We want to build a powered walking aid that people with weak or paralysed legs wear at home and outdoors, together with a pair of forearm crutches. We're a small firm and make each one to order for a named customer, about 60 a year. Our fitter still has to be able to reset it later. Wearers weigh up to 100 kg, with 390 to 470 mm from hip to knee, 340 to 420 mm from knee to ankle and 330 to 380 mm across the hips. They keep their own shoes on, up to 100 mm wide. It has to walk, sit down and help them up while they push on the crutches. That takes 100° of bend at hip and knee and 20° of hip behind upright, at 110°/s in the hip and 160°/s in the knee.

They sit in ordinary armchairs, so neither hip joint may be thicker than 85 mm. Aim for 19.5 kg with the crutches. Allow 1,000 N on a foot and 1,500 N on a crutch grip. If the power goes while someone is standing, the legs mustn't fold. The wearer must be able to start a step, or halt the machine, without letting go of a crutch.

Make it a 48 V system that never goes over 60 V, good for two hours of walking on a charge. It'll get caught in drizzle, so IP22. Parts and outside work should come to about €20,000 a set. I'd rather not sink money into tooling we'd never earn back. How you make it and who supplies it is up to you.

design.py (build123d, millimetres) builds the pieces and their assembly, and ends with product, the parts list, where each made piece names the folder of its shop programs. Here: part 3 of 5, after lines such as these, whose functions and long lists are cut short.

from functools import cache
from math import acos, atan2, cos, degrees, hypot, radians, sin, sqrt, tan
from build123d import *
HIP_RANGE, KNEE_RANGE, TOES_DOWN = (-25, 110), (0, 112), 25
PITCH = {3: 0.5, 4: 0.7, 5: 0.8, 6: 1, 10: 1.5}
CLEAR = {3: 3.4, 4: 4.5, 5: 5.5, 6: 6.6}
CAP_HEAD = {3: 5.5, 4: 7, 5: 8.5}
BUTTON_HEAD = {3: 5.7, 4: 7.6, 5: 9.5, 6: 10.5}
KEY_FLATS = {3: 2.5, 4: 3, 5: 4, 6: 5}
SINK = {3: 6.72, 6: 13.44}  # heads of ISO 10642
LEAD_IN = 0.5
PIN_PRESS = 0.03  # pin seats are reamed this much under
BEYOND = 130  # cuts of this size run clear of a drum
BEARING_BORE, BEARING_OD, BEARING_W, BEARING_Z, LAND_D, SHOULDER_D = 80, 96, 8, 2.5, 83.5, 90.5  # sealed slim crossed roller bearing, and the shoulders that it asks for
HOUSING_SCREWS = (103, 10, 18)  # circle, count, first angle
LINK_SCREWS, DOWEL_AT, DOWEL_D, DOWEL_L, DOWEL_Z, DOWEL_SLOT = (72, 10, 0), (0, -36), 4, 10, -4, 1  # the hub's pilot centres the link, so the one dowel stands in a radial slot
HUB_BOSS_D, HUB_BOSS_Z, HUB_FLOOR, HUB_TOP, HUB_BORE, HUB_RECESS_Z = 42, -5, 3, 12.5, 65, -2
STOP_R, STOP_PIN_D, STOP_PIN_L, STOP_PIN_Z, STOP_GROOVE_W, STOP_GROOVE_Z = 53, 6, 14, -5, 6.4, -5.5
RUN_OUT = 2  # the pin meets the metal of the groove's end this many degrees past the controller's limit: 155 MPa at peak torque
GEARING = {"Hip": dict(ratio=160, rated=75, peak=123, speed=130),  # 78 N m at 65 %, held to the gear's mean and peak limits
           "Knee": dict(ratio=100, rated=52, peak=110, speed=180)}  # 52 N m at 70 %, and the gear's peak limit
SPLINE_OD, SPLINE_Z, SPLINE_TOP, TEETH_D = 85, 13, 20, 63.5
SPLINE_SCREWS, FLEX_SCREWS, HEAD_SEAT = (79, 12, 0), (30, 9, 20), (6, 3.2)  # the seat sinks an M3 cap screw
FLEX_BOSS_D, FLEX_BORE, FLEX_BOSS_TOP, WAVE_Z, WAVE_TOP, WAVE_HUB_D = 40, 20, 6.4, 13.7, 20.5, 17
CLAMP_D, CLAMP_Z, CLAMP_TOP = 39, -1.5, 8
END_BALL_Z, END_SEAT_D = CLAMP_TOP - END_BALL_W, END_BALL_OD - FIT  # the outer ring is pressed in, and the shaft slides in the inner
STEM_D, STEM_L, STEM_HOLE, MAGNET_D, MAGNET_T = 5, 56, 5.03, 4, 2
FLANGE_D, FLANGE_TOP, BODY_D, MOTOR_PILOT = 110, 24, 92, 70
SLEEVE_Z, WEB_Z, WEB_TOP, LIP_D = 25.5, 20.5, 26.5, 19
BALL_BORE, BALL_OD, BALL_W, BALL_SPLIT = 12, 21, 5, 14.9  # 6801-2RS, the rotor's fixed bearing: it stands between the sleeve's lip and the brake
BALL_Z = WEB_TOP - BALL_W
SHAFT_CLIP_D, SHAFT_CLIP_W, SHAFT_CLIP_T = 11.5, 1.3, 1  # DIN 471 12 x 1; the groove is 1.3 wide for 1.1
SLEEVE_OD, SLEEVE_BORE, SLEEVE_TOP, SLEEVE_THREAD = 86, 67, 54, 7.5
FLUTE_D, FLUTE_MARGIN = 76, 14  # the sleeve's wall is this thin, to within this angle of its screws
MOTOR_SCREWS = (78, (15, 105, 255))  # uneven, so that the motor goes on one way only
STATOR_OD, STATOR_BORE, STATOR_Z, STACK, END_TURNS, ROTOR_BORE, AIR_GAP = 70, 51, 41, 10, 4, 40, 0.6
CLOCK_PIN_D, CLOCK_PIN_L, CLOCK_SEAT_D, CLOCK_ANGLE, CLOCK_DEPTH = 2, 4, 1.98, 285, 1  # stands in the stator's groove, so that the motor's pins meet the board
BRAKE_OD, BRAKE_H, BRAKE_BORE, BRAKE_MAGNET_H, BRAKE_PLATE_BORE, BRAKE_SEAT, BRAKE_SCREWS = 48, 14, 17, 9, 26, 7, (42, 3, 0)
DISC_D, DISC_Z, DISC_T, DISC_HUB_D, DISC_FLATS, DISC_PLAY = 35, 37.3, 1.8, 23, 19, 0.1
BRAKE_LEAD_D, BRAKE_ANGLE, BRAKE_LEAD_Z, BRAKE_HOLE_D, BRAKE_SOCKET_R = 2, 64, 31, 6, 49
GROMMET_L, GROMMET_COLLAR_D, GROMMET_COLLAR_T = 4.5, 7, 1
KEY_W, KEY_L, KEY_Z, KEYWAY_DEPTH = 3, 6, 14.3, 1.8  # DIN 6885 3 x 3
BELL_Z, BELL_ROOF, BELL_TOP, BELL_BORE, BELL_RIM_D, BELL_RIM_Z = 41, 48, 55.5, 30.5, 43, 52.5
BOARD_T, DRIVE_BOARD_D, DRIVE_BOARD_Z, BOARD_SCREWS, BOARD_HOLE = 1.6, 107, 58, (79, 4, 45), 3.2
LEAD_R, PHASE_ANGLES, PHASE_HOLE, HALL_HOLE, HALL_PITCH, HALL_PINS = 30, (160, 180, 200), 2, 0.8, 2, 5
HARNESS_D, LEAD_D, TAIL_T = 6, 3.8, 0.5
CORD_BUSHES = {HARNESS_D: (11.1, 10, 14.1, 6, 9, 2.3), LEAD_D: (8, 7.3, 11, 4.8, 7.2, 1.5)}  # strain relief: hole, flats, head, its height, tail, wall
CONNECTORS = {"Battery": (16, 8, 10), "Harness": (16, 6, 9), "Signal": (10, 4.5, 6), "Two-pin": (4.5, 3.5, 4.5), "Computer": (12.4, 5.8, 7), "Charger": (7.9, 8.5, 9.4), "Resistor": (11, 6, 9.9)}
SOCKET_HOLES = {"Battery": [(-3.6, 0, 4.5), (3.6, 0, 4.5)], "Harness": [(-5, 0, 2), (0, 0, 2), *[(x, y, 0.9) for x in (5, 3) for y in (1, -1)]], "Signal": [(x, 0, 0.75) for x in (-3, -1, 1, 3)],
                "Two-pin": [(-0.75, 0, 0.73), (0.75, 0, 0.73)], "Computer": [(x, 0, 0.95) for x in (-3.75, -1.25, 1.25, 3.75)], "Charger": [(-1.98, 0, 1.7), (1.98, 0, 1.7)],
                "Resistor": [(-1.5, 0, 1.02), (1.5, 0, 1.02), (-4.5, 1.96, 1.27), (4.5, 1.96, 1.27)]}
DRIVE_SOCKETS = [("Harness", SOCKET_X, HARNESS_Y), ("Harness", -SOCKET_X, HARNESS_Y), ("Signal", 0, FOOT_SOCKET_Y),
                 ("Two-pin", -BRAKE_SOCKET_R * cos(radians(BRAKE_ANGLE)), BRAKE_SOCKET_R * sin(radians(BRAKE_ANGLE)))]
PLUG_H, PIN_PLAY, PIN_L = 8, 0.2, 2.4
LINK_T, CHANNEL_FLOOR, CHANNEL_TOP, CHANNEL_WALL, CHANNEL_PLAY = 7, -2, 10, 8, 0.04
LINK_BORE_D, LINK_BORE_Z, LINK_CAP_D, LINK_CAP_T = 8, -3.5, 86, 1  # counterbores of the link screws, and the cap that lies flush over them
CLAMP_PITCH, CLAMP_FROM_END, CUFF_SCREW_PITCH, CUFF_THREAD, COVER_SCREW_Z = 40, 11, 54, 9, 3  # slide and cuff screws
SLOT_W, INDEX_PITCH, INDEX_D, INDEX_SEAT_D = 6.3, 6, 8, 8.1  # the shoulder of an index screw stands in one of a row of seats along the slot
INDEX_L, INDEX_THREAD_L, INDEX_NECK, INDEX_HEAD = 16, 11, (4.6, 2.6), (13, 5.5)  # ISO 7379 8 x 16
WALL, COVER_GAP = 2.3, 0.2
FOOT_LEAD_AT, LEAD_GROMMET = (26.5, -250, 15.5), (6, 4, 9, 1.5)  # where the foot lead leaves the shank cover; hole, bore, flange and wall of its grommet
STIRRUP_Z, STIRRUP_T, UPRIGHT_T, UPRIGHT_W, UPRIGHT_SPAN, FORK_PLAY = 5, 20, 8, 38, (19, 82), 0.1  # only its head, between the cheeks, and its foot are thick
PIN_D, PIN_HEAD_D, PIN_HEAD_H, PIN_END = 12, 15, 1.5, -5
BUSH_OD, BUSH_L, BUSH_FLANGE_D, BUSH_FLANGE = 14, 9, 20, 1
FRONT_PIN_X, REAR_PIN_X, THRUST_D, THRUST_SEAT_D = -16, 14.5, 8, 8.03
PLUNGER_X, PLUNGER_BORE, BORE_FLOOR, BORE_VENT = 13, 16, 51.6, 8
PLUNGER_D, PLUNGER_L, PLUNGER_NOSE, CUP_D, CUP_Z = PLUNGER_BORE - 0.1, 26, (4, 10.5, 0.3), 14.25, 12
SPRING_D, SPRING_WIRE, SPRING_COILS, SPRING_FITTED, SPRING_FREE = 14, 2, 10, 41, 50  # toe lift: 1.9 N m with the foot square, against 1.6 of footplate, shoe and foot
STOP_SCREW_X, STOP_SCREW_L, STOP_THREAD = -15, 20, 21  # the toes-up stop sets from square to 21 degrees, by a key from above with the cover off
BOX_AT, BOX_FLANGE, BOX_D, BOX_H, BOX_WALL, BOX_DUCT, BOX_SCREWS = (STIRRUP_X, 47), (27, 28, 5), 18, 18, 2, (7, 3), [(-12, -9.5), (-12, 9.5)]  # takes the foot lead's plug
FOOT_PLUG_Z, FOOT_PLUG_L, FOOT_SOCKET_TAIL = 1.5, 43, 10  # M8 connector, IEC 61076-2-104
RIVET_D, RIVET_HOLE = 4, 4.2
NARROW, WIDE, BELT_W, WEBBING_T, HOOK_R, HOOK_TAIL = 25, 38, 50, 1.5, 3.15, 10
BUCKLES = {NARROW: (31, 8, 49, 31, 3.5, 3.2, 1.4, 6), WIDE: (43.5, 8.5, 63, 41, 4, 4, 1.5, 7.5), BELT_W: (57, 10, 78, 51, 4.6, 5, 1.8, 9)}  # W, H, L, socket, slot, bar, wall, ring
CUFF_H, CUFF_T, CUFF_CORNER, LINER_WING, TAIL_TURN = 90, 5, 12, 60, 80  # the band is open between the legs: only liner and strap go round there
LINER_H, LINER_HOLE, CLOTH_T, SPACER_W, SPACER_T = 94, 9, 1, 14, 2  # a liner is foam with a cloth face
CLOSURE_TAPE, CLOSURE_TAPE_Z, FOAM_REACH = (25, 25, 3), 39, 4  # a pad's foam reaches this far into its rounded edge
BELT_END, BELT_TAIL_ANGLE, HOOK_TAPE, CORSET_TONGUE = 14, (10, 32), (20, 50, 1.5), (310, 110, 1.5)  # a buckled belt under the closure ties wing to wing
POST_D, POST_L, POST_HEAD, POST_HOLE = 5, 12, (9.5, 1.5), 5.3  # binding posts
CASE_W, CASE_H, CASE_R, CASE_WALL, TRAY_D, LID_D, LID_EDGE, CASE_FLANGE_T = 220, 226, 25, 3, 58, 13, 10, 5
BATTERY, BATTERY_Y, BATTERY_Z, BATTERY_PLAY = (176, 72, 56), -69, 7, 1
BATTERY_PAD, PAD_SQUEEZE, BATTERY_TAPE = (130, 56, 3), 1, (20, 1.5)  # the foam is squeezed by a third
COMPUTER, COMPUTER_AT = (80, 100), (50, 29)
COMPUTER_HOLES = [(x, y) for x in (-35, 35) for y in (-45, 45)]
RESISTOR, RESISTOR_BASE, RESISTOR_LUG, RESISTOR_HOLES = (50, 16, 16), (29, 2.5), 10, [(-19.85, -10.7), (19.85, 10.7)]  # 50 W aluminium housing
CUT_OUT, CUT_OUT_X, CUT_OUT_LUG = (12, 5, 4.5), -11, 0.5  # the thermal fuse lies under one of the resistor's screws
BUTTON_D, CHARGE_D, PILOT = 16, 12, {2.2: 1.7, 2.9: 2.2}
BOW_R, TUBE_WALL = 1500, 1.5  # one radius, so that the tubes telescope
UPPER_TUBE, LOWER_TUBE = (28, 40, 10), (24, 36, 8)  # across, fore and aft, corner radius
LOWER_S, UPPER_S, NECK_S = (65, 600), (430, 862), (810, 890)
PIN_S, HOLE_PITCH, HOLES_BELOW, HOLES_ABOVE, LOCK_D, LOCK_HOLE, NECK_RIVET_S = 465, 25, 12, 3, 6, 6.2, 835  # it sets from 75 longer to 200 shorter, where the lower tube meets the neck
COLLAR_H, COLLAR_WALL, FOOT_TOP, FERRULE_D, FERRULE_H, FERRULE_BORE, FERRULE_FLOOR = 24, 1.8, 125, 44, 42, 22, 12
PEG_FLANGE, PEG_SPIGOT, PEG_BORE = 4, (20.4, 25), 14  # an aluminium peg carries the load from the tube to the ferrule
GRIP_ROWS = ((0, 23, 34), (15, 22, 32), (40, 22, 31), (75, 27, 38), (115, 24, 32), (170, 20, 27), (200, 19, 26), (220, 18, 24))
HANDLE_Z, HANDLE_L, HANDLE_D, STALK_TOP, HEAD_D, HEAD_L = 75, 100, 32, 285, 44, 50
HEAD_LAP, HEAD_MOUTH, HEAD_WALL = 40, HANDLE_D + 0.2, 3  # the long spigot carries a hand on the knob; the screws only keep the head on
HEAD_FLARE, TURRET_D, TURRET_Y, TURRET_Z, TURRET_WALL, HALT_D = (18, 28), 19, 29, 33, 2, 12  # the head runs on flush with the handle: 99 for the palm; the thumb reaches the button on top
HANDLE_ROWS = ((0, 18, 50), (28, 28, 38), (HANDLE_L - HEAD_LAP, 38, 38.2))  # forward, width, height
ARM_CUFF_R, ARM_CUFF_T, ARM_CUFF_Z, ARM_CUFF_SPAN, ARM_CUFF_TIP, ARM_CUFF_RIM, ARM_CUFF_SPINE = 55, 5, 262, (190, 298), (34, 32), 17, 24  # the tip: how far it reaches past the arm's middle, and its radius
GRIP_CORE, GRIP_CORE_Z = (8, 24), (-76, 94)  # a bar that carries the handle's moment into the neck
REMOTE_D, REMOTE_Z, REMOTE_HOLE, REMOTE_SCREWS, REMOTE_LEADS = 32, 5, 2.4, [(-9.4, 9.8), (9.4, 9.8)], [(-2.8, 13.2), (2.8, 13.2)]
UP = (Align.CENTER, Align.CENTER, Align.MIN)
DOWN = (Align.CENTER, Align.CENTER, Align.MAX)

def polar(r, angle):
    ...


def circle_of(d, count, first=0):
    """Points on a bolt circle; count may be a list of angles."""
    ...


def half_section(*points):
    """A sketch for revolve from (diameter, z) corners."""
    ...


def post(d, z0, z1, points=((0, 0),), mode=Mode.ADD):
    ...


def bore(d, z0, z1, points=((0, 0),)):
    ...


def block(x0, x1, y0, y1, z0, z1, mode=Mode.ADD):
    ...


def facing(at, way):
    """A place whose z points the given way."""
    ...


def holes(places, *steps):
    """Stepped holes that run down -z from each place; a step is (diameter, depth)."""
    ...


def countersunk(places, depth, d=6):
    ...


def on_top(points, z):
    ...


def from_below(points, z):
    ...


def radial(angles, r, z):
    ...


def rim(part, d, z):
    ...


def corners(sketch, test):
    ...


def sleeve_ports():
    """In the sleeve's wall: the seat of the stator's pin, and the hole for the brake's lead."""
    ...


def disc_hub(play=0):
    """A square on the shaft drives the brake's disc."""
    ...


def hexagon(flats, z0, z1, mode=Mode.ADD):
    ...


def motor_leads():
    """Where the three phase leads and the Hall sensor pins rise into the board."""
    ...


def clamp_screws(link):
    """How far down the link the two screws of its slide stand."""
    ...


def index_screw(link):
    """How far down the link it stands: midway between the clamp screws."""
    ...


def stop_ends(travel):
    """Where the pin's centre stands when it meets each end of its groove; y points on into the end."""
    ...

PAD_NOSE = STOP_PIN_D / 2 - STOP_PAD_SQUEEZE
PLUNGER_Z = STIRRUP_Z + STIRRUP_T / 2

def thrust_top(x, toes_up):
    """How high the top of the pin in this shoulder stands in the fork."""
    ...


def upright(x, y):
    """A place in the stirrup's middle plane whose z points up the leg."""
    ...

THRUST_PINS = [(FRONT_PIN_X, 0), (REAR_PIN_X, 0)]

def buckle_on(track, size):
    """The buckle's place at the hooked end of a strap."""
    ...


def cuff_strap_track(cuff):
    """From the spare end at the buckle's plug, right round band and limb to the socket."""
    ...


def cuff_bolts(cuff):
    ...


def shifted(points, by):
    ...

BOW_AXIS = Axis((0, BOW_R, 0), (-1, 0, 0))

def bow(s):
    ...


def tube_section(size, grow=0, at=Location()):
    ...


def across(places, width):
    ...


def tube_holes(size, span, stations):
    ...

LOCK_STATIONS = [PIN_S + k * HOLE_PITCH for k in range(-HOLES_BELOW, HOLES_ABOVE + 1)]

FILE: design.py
TUBES = {"lower": (LOWER_TUBE, LOWER_S, [(LOCK_HOLE, LOCK_STATIONS)]),
         "upper": (UPPER_TUBE, UPPER_S, [(LOCK_HOLE, [PIN_S]), (RIVET_HOLE, [NECK_RIVET_S])]),
         "neck": (LOWER_TUBE, NECK_S, [(RIVET_HOLE, [NECK_RIVET_S])])}


def bowed_tube(size, span, drilled):
    angle = degrees((span[1] - span[0]) / BOW_R)
    with BuildPart() as tube:
        revolve(tube_section(size), BOW_AXIS, angle)
        revolve(tube_section(size, -TUBE_WALL), BOW_AXIS, angle, mode=Mode.SUBTRACT)
        for d, stations in drilled:
            holes(tube_holes(size, span, stations), (d, size[0]))
    return tube.part


def make_crutch_lower_tube():
    return bowed_tube(*TUBES["lower"])


def make_crutch_upper_tube():
    return bowed_tube(*TUBES["upper"])


def make_crutch_neck():
    return bowed_tube(*TUBES["neck"])


def make_crutch_collar():
    """z = 0 is the end of the upper tube, which comes in from above."""
    with BuildPart() as collar:
        extrude(tube_section(UPPER_TUBE, COLLAR_WALL + 0.2), amount=COLLAR_H / 2, both=True)
        chamfer(collar.edges().group_by(Axis.Z)[0], 1.5)
        extrude(tube_section(UPPER_TUBE, 0.15), amount=COLLAR_H, mode=Mode.SUBTRACT)
        extrude(tube_section(LOWER_TUBE, 0.2), amount=-COLLAR_H, mode=Mode.SUBTRACT)
    return collar.part


FERRULE_PLACE = bow(LOWER_S[0]) * Pos(0, 0, -LOWER_S[0])  # in line with the tube's end


def make_crutch_peg():
    (spigot, length), seat = PEG_SPIGOT, LOWER_S[0]
    with BuildPart() as peg:
        revolve(half_section((PEG_BORE, FERRULE_FLOOR), (FERRULE_BORE, FERRULE_FLOOR), (FERRULE_BORE, seat - PEG_FLANGE), (LOWER_TUBE[0], seat - PEG_FLANGE), (LOWER_TUBE[0], seat),
                             (spigot, seat), (spigot, seat + length), (PEG_BORE, seat + length)), Axis.Z)
        chamfer(rim(peg, FERRULE_BORE, FERRULE_FLOOR) + rim(peg, spigot, seat + length), 1)
    return peg.part


def make_crutch_foot():
    """The sleeve over the tube's end and the peg."""
    floor = LOWER_S[0] - PEG_FLANGE
    with BuildPart() as foot:
        loft([tube_section((28, 30, 13.5), 0, FERRULE_PLACE * Pos(0, 0, FERRULE_H)), tube_section(LOWER_TUBE, 3, bow(floor - 3))])
        revolve(tube_section(LOWER_TUBE, 3, bow(floor - 3)), BOW_AXIS, degrees((FOOT_TOP - floor + 3) / BOW_R))
        revolve(tube_section(LOWER_TUBE, 0.15, bow(LOWER_S[0])), BOW_AXIS, degrees(FOOT_TOP / BOW_R), mode=Mode.SUBTRACT)
        holes([bow(LOWER_S[0])], (LOWER_TUBE[0] + 0.2, PEG_FLANGE), (FERRULE_BORE + 0.2, LOWER_S[0]))
    return foot.part


HANDLE_END = Pos(0, -HANDLE_L, HANDLE_Z) * Rot(90, 0, 0)
STALK = (*GRIP_ROWS[-1][1:], 0.42 * GRIP_ROWS[-1][1])
HEAD_SCREW_ANGLES, ARM_CUFF_WALL = (0, 180), 3


def head_screws(r):
    return radial(HEAD_SCREW_ANGLES, r, -HEAD_LAP / 2)


def make_crutch_grip():
    """z = 0 is the top of the neck tube: plug below, then stem, handle and forearm stalk.
    It is solid nylon round an aluminium core; 1,500 N on the handle gives about 12 MPa at its root."""
    with BuildPart() as grip:
        loft([tube_section((x, y, 0.42 * x), 0, Pos(0, 0, z)) for z, x, y in GRIP_ROWS])
        extrude(tube_section(STALK, 0, Pos(0, 0, GRIP_ROWS[-1][0])), amount=STALK_TOP - GRIP_ROWS[-1][0])
        revolve(tube_section(LOWER_TUBE, -TUBE_WALL - 0.15, bow(NECK_S[0] - NECK_S[1])), BOW_AXIS, degrees((NECK_S[1] - NECK_S[0]) / BOW_R))
        with BuildPart():
            for y, wide, high in HANDLE_ROWS:
                with BuildSketch(Plane.XZ.offset(y)):
                    with Locations((0, HANDLE_Z)):
                        Ellipse(high / 2, wide / 2, rotation=90)
            loft()
        with Locations(HANDLE_END):
            Cylinder(HANDLE_D / 2, HEAD_LAP, align=DOWN)
            with Locations(*REMOTE_SCREWS):
                Cylinder(2.4, REMOTE_Z, align=UP)
            with Locations(*[(x, -y) for x, y in REMOTE_SCREWS]):
                Cylinder(1.5, REMOTE_Z, align=UP)
        holes([HANDLE_END * p for p in on_top(REMOTE_SCREWS, REMOTE_Z)], (PILOT[2.2], 7))
        holes([HANDLE_END * p for p in head_screws(HANDLE_D / 2)], (4, 8))
        holes(across([bow(NECK_RIVET_S - NECK_S[1]), Pos(0, 0, ARM_CUFF_Z)], UPPER_TUBE[0]), (RIVET_HOLE, UPPER_TUBE[0]))
        with Locations((0, 0, GRIP_CORE_Z[1])):
            Box(GRIP_CORE[0] + 0.4, GRIP_CORE[1] + 0.4, 200, align=DOWN, mode=Mode.SUBTRACT)
    return grip.part


def core_rivet():
    return across([bow(NECK_RIVET_S - NECK_S[1])], GRIP_CORE[0])


def make_grip_core():
    with BuildPart() as core:
        with BuildSketch(Plane.XY.offset(GRIP_CORE_Z[0])):
            Rectangle(*GRIP_CORE)
        extrude(amount=GRIP_CORE_Z[1] - GRIP_CORE_Z[0])
        holes(core_rivet(), (RIVET_HOLE, GRIP_CORE[0]))
    return core.part


HALT_PLACE = facing((0, TURRET_Y, TURRET_Z), (0, 1, 0))


def head_form(neck, wall):
    """The head's outside, or with a wall the room inside it."""
    with BuildSketch(Plane.XZ) as section:
        Polygon((0, -HEAD_LAP), (neck, -HEAD_LAP), (neck, HEAD_FLARE[0]), (HEAD_D / 2 - wall, HEAD_FLARE[1]), (HEAD_D / 2 - wall, HEAD_L - wall), (0, HEAD_L - wall), align=None)
        fillet(corners(section, lambda v: v.X > 1 and v.Y > HEAD_FLARE[1] + 1), 10 - wall)
    return section.sketch


def make_grip_head():
    neck = HEAD_MOUTH / 2
    with BuildPart() as head:
        revolve(head_form(neck + HEAD_WALL, 0), Axis.Z)
        with BuildPart() as turret:
            with Locations(HALT_PLACE):
                Cylinder(TURRET_D / 2, TURRET_Y, align=DOWN)
            fillet(turret.edges().group_by(Axis.Y)[-1], 1.5)
        revolve(head_form(neck, CASE_WALL), Axis.Z, mode=Mode.SUBTRACT)
        holes([HALT_PLACE * Pos(0, 0, -TURRET_WALL)], (TURRET_D - 2 * TURRET_WALL, TURRET_Y))
        holes([HALT_PLACE], (HALT_D + 0.3, TURRET_WALL))
        holes([Pos(0, 0, HEAD_L)], (BUTTON_D + 0.3, CASE_WALL))
        countersunk(head_screws(neck + HEAD_WALL), 2 * HEAD_WALL, 3)
    return head.part


ARM_CUFF_BACK, ARM_CUFF_EDGE = -STALK[1] / 2 - 4, 1.5


def loop_side(inset):
    """The cuff seen from the side: level on top, round in front, and falling to the foot of the spine."""
    (low, high), (reach, tip) = ARM_CUFF_SPAN, ARM_CUFF_TIP
    y, z = ARM_CUFF_BACK - ARM_CUFF_R - ARM_CUFF_T - reach + tip, high - tip
    fall = degrees(atan2(z - low, ARM_CUFF_BACK - y)) - 90 + degrees(acos(tip / hypot(z - low, ARM_CUFF_BACK - y)))
    top, nose, under = shifted([polar(tip - inset, a) for a in (90, 180, 270 - fall)], (y, z))
    foot, = shifted([under], polar(BEYOND, -fall))
    with BuildSketch(Plane.YZ) as side:
        with BuildLine():
            ThreePointArc(top, nose, under)
            Polyline(under, foot, (foot[0], top[1]), top)
        make_face()
    return side.sketch

def make_forearm_cuff():
    """A slim loop on each side of the forearm; both spring from a spine on the stalk, and are open in front."""
    (low, high), outer = ARM_CUFF_SPAN, ARM_CUFF_R + ARM_CUFF_T
    centre, sleeve = ARM_CUFF_BACK - outer, (ARM_CUFF_Z - 36, STALK_TOP + ARM_CUFF_WALL)
    with BuildPart() as cuff:
        add(Pos(0, centre) * ring(2 * outer, 2 * ARM_CUFF_R, low - 1, high + 1))
        extrude(loop_side(0), amount=2 * outer, both=True, mode=Mode.INTERSECT)
        extrude(loop_side(ARM_CUFF_RIM), amount=2 * outer, both=True, mode=Mode.SUBTRACT)
        fillet([e for e in cuff.edges() if abs(hypot((e @ 0).X, (e @ 0).Y - centre) - hypot((e @ 1).X, (e @ 1).Y - centre)) < 0.01 and e.geom_type != GeomType.LINE], ARM_CUFF_EDGE)
        with BuildPart():
            add(Pos(0, centre) * ring(2 * outer, 2 * ARM_CUFF_R, low + ARM_CUFF_RIM, high - ARM_CUFF_RIM / 2))
            block(-ARM_CUFF_SPINE / 2, ARM_CUFF_SPINE / 2, centre, 0, low, high, Mode.INTERSECT)
        extrude(tube_section(STALK, ARM_CUFF_WALL, Pos(0, 0, sleeve[0])), amount=sleeve[1] - sleeve[0])
        block(-7, 7, ARM_CUFF_BACK - 3, 0, *sleeve)
        extrude(tube_section(STALK, COVER_GAP, Pos(0, 0, STALK_TOP)), amount=low - STALK_TOP, mode=Mode.SUBTRACT)
        holes(across([Pos(0, 0, ARM_CUFF_Z)], UPPER_TUBE[0]), (RIVET_HOLE, UPPER_TUBE[0]))
    return cuff.part


def make_remote_board():
    with BuildPart() as board:
        post(REMOTE_D, 0, BOARD_T)
        bore(REMOTE_HOLE, 0, BOARD_T, REMOTE_SCREWS)
    return board.part


# ================================================================ bought parts
def ring(od, inside, z0, z1):
    with BuildPart() as part:
        post(od, z0, z1)
        if inside:
            bore(inside, z0, z1)
    return part.part


def hex_socket(flats, z, depth):
    hexagon(flats, z - depth, z, Mode.SUBTRACT)


def screw_shank(d, length):
    return (0, -length), (0.78 * d, -length), (d, 0.11 * d - length)


def cap_screw(d, length):
    """ISO 4762"""
    head = CAP_HEAD[d]
    with BuildPart() as screw:
        revolve(half_section(*screw_shank(d, length), (d, 0), (head, 0), (head, 0.9 * d), (head - 0.2 * d, d), (0, d)), Axis.Z)
        hex_socket(KEY_FLATS[d], d, 0.55 * d)
    return screw.part


def button_screw(d, length):
    """ISO 7380"""
    head = BUTTON_HEAD[d]
    with BuildPart() as screw:
        revolve(half_section(*screw_shank(d, length), (d, 0), (head, 0), (head, 0.08 * d), (0.84 * head, 0.3 * d), (0.8 * d, 0.55 * d), (0, 0.55 * d)), Axis.Z)
        hex_socket(0.6 * d + 0.1, 0.55 * d, 0.35 * d)
    return screw.part


def sunk_screw(d, length):
    """ISO 10642"""
    with BuildPart() as screw:
        revolve(half_section(*screw_shank(d, length), (d, (d - SINK[d]) / 2), (SINK[d], 0), (0, 0)), Axis.Z)
        hex_socket(d / 1.5, 0, 0.4 * d)
    return screw.part


def set_screw(d, length):
    """ISO 4026"""
    with BuildPart() as screw:
        revolve(half_section(*screw_shank(d, length), (d, 0), (0, 0)), Axis.Z)
        hex_socket(d / 2, 0, 0.6 * d)
    return screw.part


def make_index_screw():
    """ISO 7379"""
    (head, height), (neck, undercut) = INDEX_HEAD, INDEX_NECK
    shoulder, run_in = INDEX_D - 0.03, -INDEX_L - undercut
    with BuildPart() as screw:
        revolve(half_section(*screw_shank(6, INDEX_L + INDEX_THREAD_L), (6, run_in), (neck, run_in), (neck, -INDEX_L), (shoulder, -INDEX_L), (shoulder, 0), (head, 0), (head, height), (0, height)), Axis.Z)
        chamfer(rim(screw, head, height), LEAD_IN)
        hex_socket(4, height, 3.3)
    return screw.part


def make_wing_post():
    """z = 0 is under its head."""
    with BuildPart() as barrel:
        post(POST_HEAD[0], 0, POST_HEAD[1])
        fillet(barrel.edges().group_by(Axis.Z)[-1], 1)
        post(POST_D, -POST_L, 0)
        bore(4, -POST_L, -1)
    return barrel.part


def tapping_screw(d, length):
    with BuildPart() as screw:
        revolve(half_section((0, -length), (0.2 * d, -length), (d, 0.8 * d - length), (d, 0), (1.9 * d, 0), (1.9 * d, 0.48 * d), (1.25 * d, 0.83 * d), (0, 0.83 * d)), Axis.Z)
        with Locations((0, 0, 0.83 * d), Location((0, 0, 0.83 * d), (0, 0, 90))):
            Box(d, 0.2 * d, 0.8 * d, mode=Mode.SUBTRACT)
    return screw.part


def dowel(d, length):
    """ISO 2338"""
    with BuildPart() as pin:
        post(d, 0, length)
        chamfer(pin.edges().filter_by(GeomType.CIRCLE), 0.1 * d)
    return pin.part


def rivet(grip):
    with BuildPart() as part:
        revolve(half_section((0, 2.4), (3.2, 2), (5.6, 1.2), (7, 0), (RIVET_D, 0), (RIVET_D, -grip), (7, -grip), (5.6, -1.2 - grip), (3.2, -2 - grip), (0, -2.4 - grip)), Axis.Z)
    return part.part


def make_circlip():
    """DIN 471"""
    inner, outer, lug = (SHAFT_CLIP_D / 2 + width for width in (0, 1.6, 3.3))
    with BuildPart() as clip:
        with BuildSketch():
            Circle(lug)
            Rectangle(9, 2 * lug, align=(Align.CENTER, Align.MAX), mode=Mode.INTERSECT)
            Circle(outer)
            Circle(inner, mode=Mode.SUBTRACT)
            Rectangle(3, 2 * lug, align=(Align.CENTER, Align.MAX), mode=Mode.SUBTRACT)
        extrude(amount=SHAFT_CLIP_T)
        bore(1.5, 0, SHAFT_CLIP_T, [(side * 3, -sqrt(((lug + inner) / 2) ** 2 - 9)) for side in (-1, 1)])
    return clip.part


ROLLER_CIRCLE, ROLLER_D = 87, 3.5


def make_roller_outer_ring():
    p, h, c = ROLLER_CIRCLE + 0.5, ROLLER_D * 0.707, BEARING_W / 2
    with BuildPart() as part:
        revolve(half_section((p, 0), (BEARING_OD, 0), (BEARING_OD, BEARING_W), (p, BEARING_W), (p, c + h), (p + 2 * h, c), (p, c - h)), Axis.Z)
        chamfer(rim(part, BEARING_OD, 0) + rim(part, BEARING_OD, BEARING_W), BEARING_W * 0.05)
    return part.part


def make_roller_inner_ring():
    """The row of crossed rollers is drawn as one ridge on this ring."""
    p, h, c = ROLLER_CIRCLE, ROLLER_D * 0.707, BEARING_W / 2
    with BuildPart() as part:
        revolve(half_section((BEARING_BORE, 0), (p - 0.5, 0), (p - 0.5, c - h), (p, c - h), (p + 2 * h, c), (p, c + h), (p - 0.5, c + h), (p - 0.5, BEARING_W), (BEARING_BORE, BEARING_W)), Axis.Z)
        chamfer(rim(part, BEARING_BORE, 0) + rim(part, BEARING_BORE, BEARING_W), BEARING_W * 0.05)
    return part.part


def make_circular_spline():
    with BuildPart() as spline:
        post(SPLINE_OD, SPLINE_Z, SPLINE_TOP)
        chamfer(spline.edges().filter_by(GeomType.CIRCLE), LEAD_IN)
        bore(TEETH_D + 0.2, SPLINE_Z, SPLINE_TOP)  # the fine teeth are drawn as smooth faces
        bore(3, SPLINE_Z, SPLINE_TOP, circle_of(*SPLINE_SCREWS))
    return spline.part


def make_flexspline():
    teeth, cup, floor = TEETH_D - 0.4, TEETH_D - 1.2, HUB_FLOOR + 1
    with BuildPart() as flex:
        revolve(half_section((FLEX_BORE, HUB_FLOOR), (FLEX_BOSS_D, HUB_FLOOR), (FLEX_BOSS_D, floor), (cup - 3, floor), (cup, floor + 1.5), (cup, SPLINE_Z - 1), (teeth, SPLINE_Z), (teeth, SPLINE_TOP),
                             (cup - 1.2, SPLINE_TOP), (cup - 1.2, floor + 1.8), (cup - 3.6, floor + 0.6), (FLEX_BOSS_D, floor + 0.6), (FLEX_BOSS_D, FLEX_BOSS_TOP), (FLEX_BORE, FLEX_BOSS_TOP)), Axis.Z)
        bore(CLEAR[5], HUB_FLOOR, FLEX_BOSS_TOP, circle_of(*FLEX_SCREWS))
    return flex.part


def make_wave_generator():
    """Its ellipse of a few tenths isn't drawn."""
    top, track = SPLINE_TOP - 0.3, 0.83 * TEETH_D
    with BuildPart() as wave:
        post(TEETH_D - 2.8, WAVE_Z, top)
        with BuildSketch(Plane.XY.offset(top)):
            Circle(track / 2 + 1.7)
            Circle(track / 2 - 1.7, mode=Mode.SUBTRACT)
        extrude(amount=-3, mode=Mode.SUBTRACT)
        with Locations(*on_top(circle_of(track, 23), top - 2.6)):
            Sphere(2.1)
        post(WAVE_HUB_D, top, WAVE_TOP)
        bore(8, WAVE_Z, top, circle_of(34, 6))
        bore(BALL_BORE, WAVE_Z, WAVE_TOP)
        block(-KEY_W / 2, KEY_W / 2, 0, BALL_BORE / 2 + 1.4, WAVE_Z, WAVE_TOP, Mode.SUBTRACT)
    return wave.part


def make_key():
    with BuildPart() as key:
        with BuildSketch(Plane.XZ.offset(KEYWAY_DEPTH - BALL_BORE / 2)):
            with Locations((0, KEY_Z + KEY_L / 2)):
                SlotOverall(KEY_L, KEY_W, rotation=90)
        extrude(amount=-KEY_W)
    return key.part


MOTOR_SLOTS, MOTOR_POLES = 18, 20


def make_stator_stack():
    with BuildPart() as stack:
        add(ring(STATOR_OD, STATOR_BORE, STATOR_Z, STATOR_Z + STACK))
        with Locations((0, 0, STATOR_Z + STACK / 2)):
            with PolarLocations(STATOR_BORE / 2, MOTOR_SLOTS):
                Box(2.4, 1.2, STACK, mode=Mode.SUBTRACT)
            with PolarLocations(STATOR_OD / 2, 1, CLOCK_ANGLE):
                Box(2 * CLOCK_DEPTH + 0.4, CLOCK_PIN_D + 0.05, STACK, mode=Mode.SUBTRACT)
    return stack.part


def make_stator_windings():
    with BuildPart() as windings:
        for z in (STATOR_Z - END_TURNS, STATOR_Z + STACK):
            add(ring(STATOR_OD - 4, STATOR_BORE + 2.6, z, z + END_TURNS))
        ends = windings.edges().filter_by(GeomType.CIRCLE).group_by(Axis.Z)
        chamfer(ends[0] + ends[-1], 1.5)
        with Locations((0, 0, STATOR_Z - END_TURNS), (0, 0, STATOR_Z + STACK + END_TURNS)):
            with PolarLocations(LEAD_R, MOTOR_SLOTS, 10):
                Box(9, 1, 1.5 * END_TURNS, mode=Mode.SUBTRACT)
    return windings.part


def make_stator_leads():
    """Three phase leads, and the Hall sensor board with its pins."""
    top, end = STATOR_Z + STACK + END_TURNS, DRIVE_BOARD_Z + PIN_L
    phases, halls = motor_leads()
    with BuildPart() as leads:
        add(ring(2 * LEAD_R + 4, STATOR_BORE + 0.8, top, top + 0.8))
        post(PHASE_HOLE - PIN_PLAY, top, end, phases)
        post(HALL_HOLE - PIN_PLAY, top, end, halls)
    return leads.part


def make_motor_rotor():
    outer = STATOR_BORE - 2 * AIR_GAP
    with BuildPart() as rotor:
        add(ring(outer, ROTOR_BORE, BELL_Z, BELL_RIM_Z))
        with Locations((0, 0, STATOR_Z + STACK / 2)):
            with PolarLocations(outer / 2, MOTOR_POLES):
                Box(5.4, 0.5, STACK + 4, mode=Mode.SUBTRACT)
    return rotor.part


def make_brake_body():
    """Magnet with its coil and springs, armature, and the end plate on three posts."""
    magnet, top, (circle, count, first) = WEB_TOP + BRAKE_MAGNET_H, WEB_TOP + BRAKE_H, BRAKE_SCREWS
    with BuildPart() as body:
        post(BRAKE_OD, WEB_TOP, DISC_Z - DISC_PLAY)
        post(4, magnet, top, circle_of(circle, count, first + 60))
        post(BRAKE_OD, DISC_Z + DISC_T + DISC_PLAY, top)
        holes([Pos(0, 0, top)], (BRAKE_PLATE_BORE, top - magnet), (BRAKE_BORE, BRAKE_H))
        holes(on_top(circle_of(*BRAKE_SCREWS), top), (BUTTON_HEAD[3] + 0.8, BRAKE_H - BRAKE_SEAT), (CLEAR[3], BRAKE_H))
    return body.part


def make_brake_disc():
    with BuildPart() as disc:
        post(DISC_D, DISC_Z, DISC_Z + DISC_T)
        extrude(disc_hub(DISC_PLAY), amount=BELL_TOP, mode=Mode.SUBTRACT)
    return disc.part


def make_brake_grommet():
    """z = 0 is under its collar."""
    with BuildPart() as grommet:
        post(BRAKE_HOLE_D, -GROMMET_L, 0)
        chamfer(rim(grommet, BRAKE_HOLE_D, -GROMMET_L), LEAD_IN)
        post(GROMMET_COLLAR_D, 0, GROMMET_COLLAR_T)
        bore(BRAKE_LEAD_D, -GROMMET_L, GROMMET_COLLAR_T)
    return grommet.part


def make_socket(kind):
    """A shroud with one corner cut off as its key."""
    width, depth, height = CONNECTORS[kind]
    with BuildPart() as socket:
        Box(width, depth, height, align=UP)
        add(make_plug(kind), mode=Mode.SUBTRACT)
        for x, y, d in SOCKET_HOLES[kind]:
            post(d - PIN_PLAY, -PIN_L, 0, [(x, y)])
    return socket.part


def make_plug(kind):
    width, depth, height = CONNECTORS[kind]
    with BuildPart() as plug:
        with BuildSketch(Plane.XY.offset(2)) as nose:
            Rectangle(width - 1.6, depth - 1.6)
            chamfer(nose.vertices().group_by(Axis.X)[-1].sort_by(Axis.Y)[-1], 1.2)
        extrude(amount=height - 2)
        block(-width / 2, width / 2, -depth / 2, depth / 2, height, height + PLUG_H)
    return plug.part


def make_flanged_bush():
    """A wrapped bush comes over size, to be pressed into a seat of its nominal diameter."""
    end, outside = BUSH_FLANGE - BUSH_L, BUSH_OD + PIN_PRESS
    with BuildPart() as bush:
        post(outside, end, 0)
        chamfer(rim(bush, outside, end), LEAD_IN)
        post(BUSH_FLANGE_D, 0, BUSH_FLANGE)
        bore(PIN_D, end, BUSH_FLANGE)
    return bush.part


def make_buckle_socket(size):
    width, height, _, length, gap, bar, wall, collar = BUCKLES[size]
    deep = length - 1.6 * bar - gap
    with BuildPart() as socket:
        with BuildSketch():
            with Locations((-length / 2, 0)):
                RectangleRounded(length, width, 0.1 * width)
            with Locations(*[(-collar - 0.45 * (deep - collar), side * width * 0.62) for side in (-1, 1)]):
                Ellipse(0.42 * (deep - collar), 0.27 * width, mode=Mode.SUBTRACT)
        extrude(amount=height)
        with BuildSketch(Plane.XZ):
            Polygon((0, 0), (0, height), (-deep * 0.7, height), (-length, 0.72 * height), (-length, 0.28 * height), (-deep * 0.7, 0), align=None)
        extrude(amount=width, both=True, mode=Mode.INTERSECT)
        block(-deep, 0, -0.42 * width, 0.42 * width, wall, height - wall, Mode.SUBTRACT)
        block(-collar - 0.86 * (deep - collar), -collar, -width, width, wall, height - wall, Mode.SUBTRACT)
        block(bar - length, bar + gap - length, -size / 2 - 0.5, size / 2 + 0.5, 0, height, Mode.SUBTRACT)
    return socket.part


def make_buckle_plug(size):
    width, height, whole, length, gap, bar, wall, collar = BUCKLES[size]
    tip, base, arm, thick = length - 1.6 * bar - gap - 1, whole - length, 0.42 * width - 0.2, 0.09 * width
    with BuildPart() as plug:
        with BuildSketch(Plane.XY.offset(wall + 0.2)):
            with BuildLine():  # the catch of each prong stands in a window of the socket
                Polyline((1, arm - thick), (1, arm), (-collar - 0.2, arm), (-collar - 0.2, width / 2), (-(collar + tip) / 2, 0.47 * width), (-tip, 0.24 * width), (-tip, 0.17 * width), (-(collar + tip) / 2, arm - thick), close=True)
            make_face()
            mirror(about=Plane.XZ)
            with Locations((1 - tip * 0.42, 0)):
                Rectangle(tip * 0.84, 0.12 * width)
        extrude(amount=height - 2 * wall - 0.4, dir=(0, 0, 1))
        with BuildSketch(Plane.XZ):
            Polygon((0.1, 0), (0.2 * base, 0), (base, 0.3 * height), (base, 0.7 * height), (0.2 * base, height), (0.1, height), align=None)
        extrude(amount=width / 2, both=True)
        for k in (1, 2):
            block(base - k * (bar + gap), base - k * (bar + gap) + gap, -size / 2 - 0.5, size / 2 + 0.5, 0, height, Mode.SUBTRACT)
    return plug.part


def panel_nut(d, flats, height):
    with BuildPart() as nut:
        with BuildSketch(Plane.XY.offset(-CASE_WALL)):
            RegularPolygon(flats / 2, 6, major_radius=False)
            Circle(d / 2, mode=Mode.SUBTRACT)
        extrude(amount=-height)
    return nut.part


STOP_DEPTH, BUTTON_DEPTH, HALT_DEPTH, CHARGE_DEPTH = 34, 33, 14, 17


def make_stop_body():
    with BuildPart() as body:
        post(20, 0, 5)
        fillet(body.edges().group_by(Axis.Z)[-1], 1.2)
        post(BUTTON_D, -9.5, 0)
        bore(13.4, 0, 5)
        Box(11, 11, STOP_DEPTH - 6, align=DOWN)
        with GridLocations(7, 7, 2, 2):
            Box(2.8, 0.5, STOP_DEPTH, align=DOWN)
    return body.part


def make_stop_head():
    with BuildPart() as head:
        post(30, 13, 27)
        fillet(head.edges().group_by(Axis.Z)[-1], 7)
        post(13.4, 4, 13)
    return head.part


def make_push_button():
    with BuildPart() as button:
        revolve(half_section((0, 2.3), (12, 2.3), (12, 1.4), (12.6, 1.4), (12.6, 2), (16.4, 2), (18, 1.2), (18, 0), (BUTTON_D, 0), (BUTTON_D, -15), (14, -15), (14, -26), (0, -26)), Axis.Z)
        with GridLocations(4, 0, 3, 1):
            Box(0.5, 2.8, BUTTON_DEPTH, align=DOWN)
    return button.part


def make_halt_button():
    """Two barbs catch behind the panel."""
    with BuildPart() as button:
        revolve(half_section((0, 5), (8, 5), (9, 4), (9, 2.5), (14, 2.5), (15, 1.5), (15, 0), (HALT_D, 0), (HALT_D, -10), (0, -10)), Axis.Z)
        with BuildSketch(Plane.XZ):
            with Locations((0, -TURRET_WALL - 0.1)):
                Trapezoid(HALT_D + 1.4, 4, 78, rotation=180, align=(Align.CENTER, Align.MIN))
        extrude(amount=1.5, both=True)
        with GridLocations(4, 0, 2, 1):
            Box(0.5, 2, HALT_DEPTH, align=DOWN)
    return button.part


def make_brake_resistor():
    length, width, height = RESISTOR
    with BuildPart() as resistor:
        Box(length, width, height, align=UP)
        chamfer(resistor.edges().filter_by(Axis.X).group_by(Axis.Z)[-1], 3)
        Box(length, *RESISTOR_BASE, align=UP)
        with Locations((0, 0, height / 2)):
            Cylinder(1.2, length + 2 * RESISTOR_LUG, rotation=(0, 90, 0))
        bore(BOARD_HOLE, 0, RESISTOR_BASE[1], RESISTOR_HOLES)
        bore(6, RESISTOR_BASE[1], height, RESISTOR_HOLES)
    return resistor.part


def make_thermal_fuse():
    width = CUT_OUT[1]
    with BuildPart() as fuse:
        post(width, 0, CUT_OUT_LUG)
        block(CUT_OUT_X, 0, -width / 2, width / 2, 0, CUT_OUT_LUG)
        with Locations((CUT_OUT_X, 0)):
            Box(*CUT_OUT, align=UP)
        bore(BOARD_HOLE, 0, CUT_OUT_LUG)
    return fuse.part


def make_charge_socket():
    with BuildPart() as socket:
        revolve(half_section((0, -5), (9.6, -5), (9.6, 2), (15, 2), (15, 0), (CHARGE_D, 0), (CHARGE_D, -13), (0, -13)), Axis.Z)
        post(1, -CHARGE_DEPTH, 0, [(-2.7, 0), (2.7, 0)])
    return socket.part


def make_cord_bush(d):
    """Two hinged halves that close round the cable and snap into the wall."""
    hole, flats, head, height, tail, wall = CORD_BUSHES[d]
    with BuildPart() as bush:
        revolve(half_section((0, -tail), (hole - 1.8, -tail), (hole + 1, -wall - 0.2), (hole - 0.2, -wall - 0.2), (hole - 0.2, 0), (0, 0)), Axis.Z)
        Box(head, flats - 0.2, tail, align=DOWN, mode=Mode.INTERSECT)
        with BuildSketch():
            Circle(head / 2)
            Rectangle(head, flats + 2.4, mode=Mode.INTERSECT)
        extrude(amount=height)
        fillet(bush.faces().sort_by(Axis.Z)[-1].edges(), 0.8)
        bore(d, -tail, height)
        Box(head, 0.3, tail, align=DOWN, mode=Mode.SUBTRACT)
    return bush.part


def make_lead_grommet():
    """z = 0 is the wall's outer face."""
    hole, inside, flange, wall = LEAD_GROMMET
    with BuildPart() as grommet:
        post(flange, -2 * wall, wall)
        fillet(grommet.edges().filter_by(GeomType.CIRCLE), 0.7)
        add(ring(flange, hole, -wall, 0), mode=Mode.SUBTRACT)
        bore(inside, -2 * wall, wall)
    return grommet.part


def make_foot_socket():
    """z = 0 is the back of the panel."""
    with BuildPart() as socket:
        revolve(half_section((0, -7), (9, -7), (9, -2), (13, -2), (13, 0), (10, 0), (10, 8), (8, 8), (8, 1), (5.4, 1), (5.4, 7.5), (0, 7.5)), Axis.Z)
        post(1, -FOOT_SOCKET_TAIL, 0, circle_of(3.5, 4, 45))
    return socket.part


def make_foot_socket_nut():
    with BuildPart() as nut:
        hexagon(12, BOX_WALL, BOX_WALL + 2.5)
        bore(10, 0, BOX_H)
    return nut.part


def make_foot_plug():
    with BuildPart() as plug:
        revolve(half_section((0, 6.5), (5.6, 6.5), (5.6, 0), (8, 0), (8, 6.5), (10, 6.5), (10, 17.5), (12.5, 19), (12.5, 35), (8, FOOT_PLUG_L), (0, FOOT_PLUG_L)), Axis.Z)
    return plug.part


def make_hook_tape():
    with BuildPart() as tape:
        Box(*HOOK_TAPE, align=UP)
    return tape.part


def make_closure_tape():
    with BuildPart() as tape:
        Box(*CLOSURE_TAPE, align=UP)
    return tape.part


def make_battery_tape():
    width, t = BATTERY_TAPE
    with BuildPart() as tape:
        with BuildSketch(Plane.XY.offset(5)):
            RectangleRounded(BATTERY[0] + 2 * t, BATTERY[1] + 2 * t, 3 + t)
            RectangleRounded(*BATTERY[:2], 3, mode=Mode.SUBTRACT)
        extrude(amount=width)
    return tape.part


def make_battery_pad():
    with BuildPart() as pad:
        Box(*BATTERY_PAD, align=UP)
    return pad.part


def make_battery():
    with BuildPart() as pack:
        Box(*BATTERY, align=UP)
        fillet(pack.edges(), 3)
    return pack.part


COMPUTER_PLUG = (-24, -38, 12)


def make_computer():
    """Carrier board, module, finned sink and fan."""
    with BuildPart() as computer:
        with BuildSketch():
            RectangleRounded(*COMPUTER, 4)
        extrude(amount=BOARD_T)
        bore(BOARD_HOLE, 0, BOARD_T, COMPUTER_HOLES)
        block(-35, 35, -20, 25, BOARD_T, 8)
        with Locations((0, 2.5, 8)):
            with GridLocations(4, 0, 15, 1):
                Box(1.4, 40, 9, align=UP)
        block(-20, 20, -17.5, 22.5, 17, 27)
        post(37, 18, 27, [(0, 2.5)], Mode.SUBTRACT)
        post(20, 18, 26, [(0, 2.5)])
        for x in (COMPUTER_PLUG[0], -4, 16):
            block(x - 7, x + 7, -48, -30, BOARD_T, COMPUTER_PLUG[2])
    return computer.part


def make_ferrule():
    with BuildPart() as ferrule:
        revolve(half_section((0, 0), (FERRULE_D - 6, 0), (FERRULE_D, 3), (FERRULE_D, 10), (32, 22), (30, FERRULE_H), (FERRULE_BORE - 0.6, FERRULE_H), (FERRULE_BORE - 0.6, FERRULE_FLOOR), (0, FERRULE_FLOOR)), Axis.Z)
    return ferrule.part


def make_lock_pin():
    """The sprung ball stands out just beyond the tube."""
    with BuildPart() as pin:
        revolve(half_section((0, 4), (10, 4), (12, 3), (12, 0), (LOCK_D, 0), (LOCK_D, -UPPER_TUBE[0] - 4), (LOCK_D - 1.8, -UPPER_TUBE[0] - 5), (0, -UPPER_TUBE[0] - 5)), Axis.Z)
        with Locations((LOCK_D / 2 - 0.7, 0, -UPPER_TUBE[0] - 1.1)):
            Sphere(1.25)
    return pin.part


# ================================================================ where each copy stands, and in what order it goes in
PLACES, BODIES, JOINS, JOINTS, STOPS, COUPLES, FOLLOWERS, DRIVES, SPRINGS, CABLES, TOOLS = {}, {"pelvis": []}, [], [], [], [], [], [], [], [], []
X, Y, Z = Vector(1, 0, 0), Vector(0, 1, 0), Vector(0, 0, 1)


def fit(piece, body, frame, places=(Location(),)):
    """Sets copies of a piece on a body, and gives their names."""
    known = PLACES.setdefault(piece, [])
    names = [f"{piece}-{len(known) + k + 1}" for k in range(len(places))]
    known += [frame * place for place in places]
    BODIES.setdefault(body, []).extend(names)
    return names


def point(frame, *at):
    return [round(v, 3) for v in (frame * Pos(*at)).position]


def way(frame, direction):
    return [round(v, 5) for v in (frame * Pos(Vector(direction).normalized())).position - frame.position]


def shift(frame, by):
    return [round(v, 3) for v in (frame * Pos(by)).position - frame.position]


def put(names, frame=None, direction=Z, travel=70, **more):
    return {"put": names, **({"from": way(frame, direction), "travel": travel} if frame else {}), **more}


def each(piece, body, frame, places, travel=20):
    """Fasteners that go in along their own axes, one a step."""
    return [put(fit(piece, body, frame, [place]), frame * place, Z, travel) for place in places]


def group(name, steps, frame=None, direction=Z, travel=100):
    return [{"group": name, "steps": steps}, put(["@" + name], frame, direction, travel)]


def join(a, b, how):
    JOINS.extend([one, b[0], how] for one in a)


def run(body, frame, *rows, side=1):
    """Points of a cable with its direction there, in a frame; side mirrors them."""
    return [[body, point(frame, side * x, y, z), way(frame, (side * u, v, w))] for (x, y, z), (u, v, w) in rows]


def cable(d, *runs):
    CABLES.append({"d": d, "finish": "black rubber", "through": [row for part in runs for row in part]})


def connect(kind, board, body, place, used=True):
    """The steps for a socket soldered to the board and, where a cable ends, its plug."""
    socket = fit(f"{kind} socket", body, place)
    plug = fit(f"{kind} plug", body, place, [Location()] * used)
    join(socket, board, "solder")
    join(plug, socket, "press")  # pushed on by hand and held by its contacts' grip
    return [put(copy, place, Z, 12) for copy in (socket, plug) if copy]


def relief(d, wall, body, place):
    """The step that snaps a strain relief bush into this wall, and the cable's way out through it."""
    _, _, _, height, tail, _ = CORD_BUSHES[d]
    bush = fit("Harness bush" if d == HARNESS_D else "Lead bush", body, place)
    join(bush, wall, "snap")
    return put(bush, place, Z, 15), run(body, place, ((0, 0, -tail), Z), ((0, 0, height), Z))


def inward(rows):
    return [[body, at, [-v for v in direction]] for body, at, direction in rows[::-1]]


def plug_end(kind):
    return CONNECTORS[kind][2] + PLUG_H


def buckle(size, body, place, socket_strap, plug_strap):
    socket, plug = fit(f"Buckle socket {size}", body, place), fit(f"Buckle plug {size}", body, place)
    join(socket, socket_strap, "sew")
    join(plug, plug_strap, "sew")  # this end slides round the plug's bars to be drawn tight, and only its stitched hem keeps the plug on
    return socket + plug

def drive(name, kind, fixed, moving, at, out, travel, pin_side, axis, drawn, used):
    """One joint drive in its frame. at: the frame's place; out: the output link's; used: which sockets take a plug."""
    rotor, gearing, frame = f"{name} rotor", GEARING[kind], fit(f"{kind} frame", fixed, at)
    shaft, bell, magnets = fit("Rotor shaft", rotor, at), fit("Rotor bell", rotor, at), fit("Motor rotor", rotor, at)
    poles = fit("Pole ring", rotor, at)
    housing, sleeve, stack = fit("Gear housing", fixed, at), fit("Stator sleeve", fixed, at), fit("Stator stack", fixed, at)
    leads, wave, flex = fit("Stator leads", fixed, at), fit(f"{kind} wave generator", rotor, at), fit(f"{kind} flexspline", moving, out)
    ball = fit("Ball bearing outer ring", fixed, at * Pos(0, 0, BALL_Z)) + fit("Ball bearing inner ring", rotor, at * Pos(0, 0, BALL_Z))
    end_ball = fit("End bearing outer ring", moving, out * Pos(0, 0, END_BALL_Z)) + fit("End bearing inner ring", rotor, out * Pos(0, 0, END_BALL_Z))
    shaft_clip = fit("Shaft circlip", rotor, at * Pos(0, 0, WAVE_Z - SHAFT_CLIP_T))
    hub, clamp, stem = fit("Output hub", moving, out), fit("Flexspline clamp", moving, out), fit("Encoder stem", moving, out)
    magnet = fit("Encoder magnet", moving, out * Pos(0, 0, HUB_RECESS_Z + STEM_L))
    pin = fit("Stop pin", fixed, at, on_top([polar(STOP_R, 90 - pin_side * sum(travel) / 2)], STOP_PIN_Z))
    clock_at = at * radial([CLOCK_ANGLE], STATOR_OD / 2 - CLOCK_DEPTH, STATOR_Z + STACK / 2)[0]
    board_at, grommet_at = at * Pos(0, 0, DRIVE_BOARD_Z + BOARD_T) * OVER, at * sleeve_ports()[1][0]
    board, clock, grommet = fit("Drive board", fixed, board_at), fit("Stator pin", fixed, clock_at), fit("Brake grommet", fixed, grommet_at)
    shim, key, dowel_pin = fit("Shaft shim", rotor, at), fit("Key", rotor, at), fit("Dowel", moving, out * Pos(*DOWEL_AT, DOWEL_Z))
    for a, b, how in ((bell, shaft, "press"), (magnets, bell, "glue"), (poles, bell, "glue"), (stack, sleeve, "glue"), (clock + grommet, sleeve, "press"), (dowel_pin, hub, "press"),
                      (shaft_clip, shaft, "snap"), (end_ball[:1], clamp, "press"), (stem, clamp, "glue"), (magnet, stem, "glue"), (pin, frame, "press"), (leads, board, "solder")):
        join(a, b, how)
    sockets = [connect(socket, board, fixed, board_at * Pos(x, y, BOARD_T), plugged) for (socket, x, y), plugged in zip(DRIVE_SOCKETS, (*used, True))]
    gear = [put(housing), put(fit(f"{kind} circular spline", fixed, at), at, -Z, 20), put(fit("Screw M3x8", fixed, at, on_top(circle_of(*SPLINE_SCREWS), SLEEVE_Z - HEAD_SEAT[1])), at, Z, 20)]
    motor = [put(sleeve), put(ball, at, Z, 40), put(clock, clock_at, Z, 12), put(fit("Brake body", fixed, at) + fit("Brake disc", rotor, at), at, Z, 30),
             put(fit("Button screw M3x12", fixed, at, on_top(circle_of(*BRAKE_SCREWS), WEB_TOP + BRAKE_SEAT)), at, Z, 35),
             put(grommet, grommet_at, Z, 10), put(stack + fit("Stator windings", fixed, at) + leads, at, Z, 30),
             *group(f"{name} rotor", [put(bell), put(shaft, at, -Z, 25), put(magnets, at, -Z, 55), put(poles, at, Z, 10)], at, Z, 60),
             put(shim, at, -Z, 25), put(key, path=[shift(at, 4 * Y), shift(at, -20 * Z)]), put(wave, at, -Z, 25), put(shaft_clip, at, -Z, 15)]
    steps = [put(frame), put(pin, at, -Z, 20), put(fit("Roller bearing outer ring", fixed, at, [Pos(0, 0, BEARING_Z)]) + fit("Roller bearing inner ring", moving, out, [Pos(0, 0, BEARING_Z)]), at, Z, 25),
             *group(f"{name} hub", [put(hub), put(dowel_pin, at, -Z, 15)], at, Z, 30), put(flex, at, Z, 25), *group(f"{name} clamp", [put(clamp), put(end_ball, at, Z, 10)], at, Z, 25),
             put(fit("Screw M5x12", moving, out, on_top(circle_of(*FLEX_SCREWS), CLAMP_TOP)), at, Z, 30),
             *group(f"{name} gear", gear, at, Z, 25), put(fit("Screw M3x8", fixed, at, on_top(circle_of(*HOUSING_SCREWS), FLANGE_TOP)), at, Z, 25), put(stem, at, Z, 30),
             *group(f"{name} motor", motor, at, Z, 55), put(fit("Screw M3x30", fixed, at, on_top(circle_of(*MOTOR_SCREWS), SLEEVE_TOP - HEAD_SEAT[1])), at, Z, 40), put(magnet, at, Z, 10),
             put(fit("Board spacer", fixed, at, on_top(circle_of(*BOARD_SCREWS), SLEEVE_TOP)), at, Z, 12),
             *group(f"{name} board", [put(board), *[step for pair in sockets for step in pair]], at, Z, 30),
             put(fit("Button screw M3x12", fixed, at, on_top(circle_of(*BOARD_SCREWS), DRIVE_BOARD_Z + BOARD_T)), at, Z, 15)]
    cable(BRAKE_LEAD_D, run(fixed, at * Rot(0, 0, BRAKE_ANGLE), ((BRAKE_OD / 2, 0, BRAKE_LEAD_Z), X), ((FLUTE_D / 2 + GROMMET_COLLAR_T, 0, BRAKE_LEAD_Z), X),
                            ((BRAKE_SOCKET_R, 0, DRIVE_BOARD_Z - plug_end("Two-pin")), Z)))
    link, cap = fit("Thigh link" if kind == "Hip" else "Shank link", moving, out), fit("Link cap", moving, out * Pos(0, 0, -LINK_T))
    pads = fit("Stop pad", moving, out, [end * Pos(0, PAD_NOSE, STOP_GROOVE_Z) for end in stop_ends(travel)])
    join(pads + cap, link, "glue")  # the cap lies on transfer tape, and is peeled off for service
    steps += [*group(f"{name} link", [put(link), put(pads, at, Z, 10)], at, -Z, 20),
              put(fit("Button screw M4x12", moving, out, from_below(circle_of(*LINK_SCREWS), LINK_BORE_Z)), at, -Z, 20), put(cap, at, -Z, 10)]
    reach = [limit - drawn for limit in travel]
    JOINTS.append({"name": name, "type": "hinge", "on": fixed, "moves": moving, "at": point(at, 0, 0, BEARING_Z + BEARING_W / 2), "axis": axis, "range": reach})
    JOINTS.append({"name": rotor, "type": "hinge", "on": fixed, "moves": rotor, "at": point(at, 0, 0, BALL_Z + BALL_W), "axis": axis})
    STOPS.extend({"joint": name, "at": limit + k * RUN_OUT, "between": link + pin} for limit, k in zip(reach, (-1, 1)))
    COUPLES.append({"follows": rotor, "drive": name, "ratio": -gearing["ratio"], "between": wave + flex, "unit": True})
    DRIVES.append({"joint": name, "by": stack + magnets, **{word: gearing[word] for word in ("rated", "peak", "speed")}, "brake": True})
    return frame, steps


def length_slide(name, link, tongue_copy, upper, lower, at, setting, raised):
    """Two screws through the tongue's slot draw the nut plate down on it; the index screw between them carries the leg's load, and comes out for setting."""
    ys, index, out = clamp_screws(link), f"{name} index", 360 * (INDEX_L + INDEX_THREAD_L) / PITCH[6]
    plate = fit("Nut plate", upper, at * Pos(0, -index_screw(link), CHANNEL_TOP))
    screws, pin = fit("Sunk screw M6x25", upper, at, from_below([(0, -y) for y in ys], -LINK_T)), fit("Index screw", index, at, from_below([(0, -index_screw(link))], -LINK_T))
    JOINTS.append({"name": index, "type": "screw", "on": upper, "moves": index, "at": point(at, 0, -index_screw(link), CHANNEL_TOP), "axis": way(at, -Z), "pitch": PITCH[6], "range": [0, out], "comes_out": True})
    JOINTS.append({"name": name, "type": "slide", "on": upper, "moves": lower, "at": point(at, 0, -ys[0], 4), "axis": way(at, -Y), "range": list(setting), "holds_by": plate + tongue_copy, "after": raised | {index: out}})
    STOPS.extend({"joint": name, "at": limit, "between": tongue_copy + [screw]} for limit, screw in zip(setting, screws[::-1]))
    return [put(plate, at, Z, 30), put(screws + pin, at, -Z, 30)]


def cuff(limb, sizes, body, at, side):
    down, seat = sizes["link"]["cuff"], -LINK_T - SPACER_T
    place = at * Plane(origin=(0, -down, seat - CUFF_T - sizes["radius"]), x_dir=Z, z_dir=Y * side * sizes["facing"]).location
    band, strap, foam, liner = (fit(f"{limb} {piece}", body, place) for piece in ("cuff", "strap", "foam", "liner"))
    spacers = fit(f"{limb} spacer", body, at, on_top([(0, k * CUFF_SCREW_PITCH / 2 - down) for k in (-1, 1)], seat))
    join(liner, foam, "glue")
    join(strap + foam, band, "glue")  # they hang on hook tape that is stuck to the band, and come off for washing
    ends = buckle(WIDE, body, place * buckle_on(cuff_strap_track(sizes), WIDE), strap, strap)
    TOOLS.append({"on": band[0], "at": point(place, 0, 0, 0), "payload_kg": 10 if limb == "Thigh" else 6})  # the wearer's limb
    return [put(spacers, at, -Z, 10), put(band, at, -Z, 60), put(fit("Button screw M4x12", body, place, cuff_bolts(sizes)), at, -Z, 25),
            put(foam, place, Z, 100), put(liner, place, Z, 100), put(strap, in_place="threaded"), put(ends, place, -Y, 30)]


def ankle(hand, side, fork, shoe, fork_at, toes_up, raised):
    """The spring behind the pivot lifts the toes until the front shoulder meets the stop screw. Gives the fork and the steps."""
    sprung, roof = f"{hand} ankle plunger", fork_at * (Location() if side > 0 else Pos(0, 0, 2 * PLUNGER_Z) * OVER)
    at = roof * Rot(0, 0, -toes_up)
    fork_copy, stirrup = fit("Ankle fork" if side > 0 else "Right ankle fork", fork, fork_at), fit("Stirrup", shoe, at)
    front, rear = fit("Thrust pin", shoe, at, on_top(THRUST_PINS, STIRRUP_Z))
    bushes = [fit("Ankle bush", shoe, at, [place]) for place in (Pos(0, 0, STIRRUP_Z + STIRRUP_T), Pos(0, 0, STIRRUP_Z) * OVER)]
    pin, clip = fit("Ankle pin", fork, fork_at), fit("Shaft circlip", fork, fork_at * Pos(0, 0, CHANNEL_FLOOR - SHAFT_CLIP_T))
    for a, b, how in ((bushes[0] + bushes[1], stirrup, "press"), (clip, pin, "snap"), ([front, rear], stirrup, "glue")):
        join(a, b, how)
    screw = fit("Ankle stop screw", fork, roof * upright(STOP_SCREW_X, thrust_top(FRONT_PIN_X, toes_up) + STOP_SCREW_L))
    tip = roof * upright(PLUNGER_X, thrust_top(REAR_PIN_X, toes_up))
    seat = tip * Pos(0, 0, CUP_Z)
    plunger, spring = fit("Ankle plunger", sprung, tip), fit("Ankle spring", fork, seat)
    built = [put(stirrup), put([front, rear], at, Z, 25), put(bushes[0], at, Z, 12), put(bushes[1], at, -Z, 12)]
    sweep, stroke = toes_up + TOES_DOWN, thrust_top(REAR_PIN_X, -TOES_DOWN) - thrust_top(REAR_PIN_X, toes_up)
    JOINTS.append({"name": f"{hand} ankle", "type": "hinge", "on": fork, "moves": shoe, "at": point(fork_at, 0, 0, PLUNGER_Z), "axis": [1, 0, 0], "range": [0, sweep], "holds_by": plunger + [rear], "after": raised})
    JOINTS.append({"name": sprung, "type": "slide", "on": fork, "moves": sprung, "at": point(seat, 0, 0, 0), "axis": way(seat, Z), "range": [0, stroke]})
    STOPS.extend([{"joint": f"{hand} ankle", "at": 0, "between": screw + [front]}, {"joint": f"{hand} ankle", "at": sweep, "between": stirrup + fork_copy}])
    FOLLOWERS.append({"joint": sprung, "between": plunger + [rear], "toward": -1})
    SPRINGS.append({"copy": spring[0], "from": [sprung, point(seat, 0, 0, 0)], "to": [fork, point(seat, 0, 0, SPRING_FITTED)]})
    return fork_copy, [put(fork_copy), put(screw, fork_at, -Y, 55), put(spring, fork_at, -Y, 75), put(plunger, fork_at, -Y, 45),
                       *group(f"{hand} stirrup", built, fork_at, -Y, 50), put(pin, fork_at, Z, 45), put(clip, fork_at, -Z, 10)]
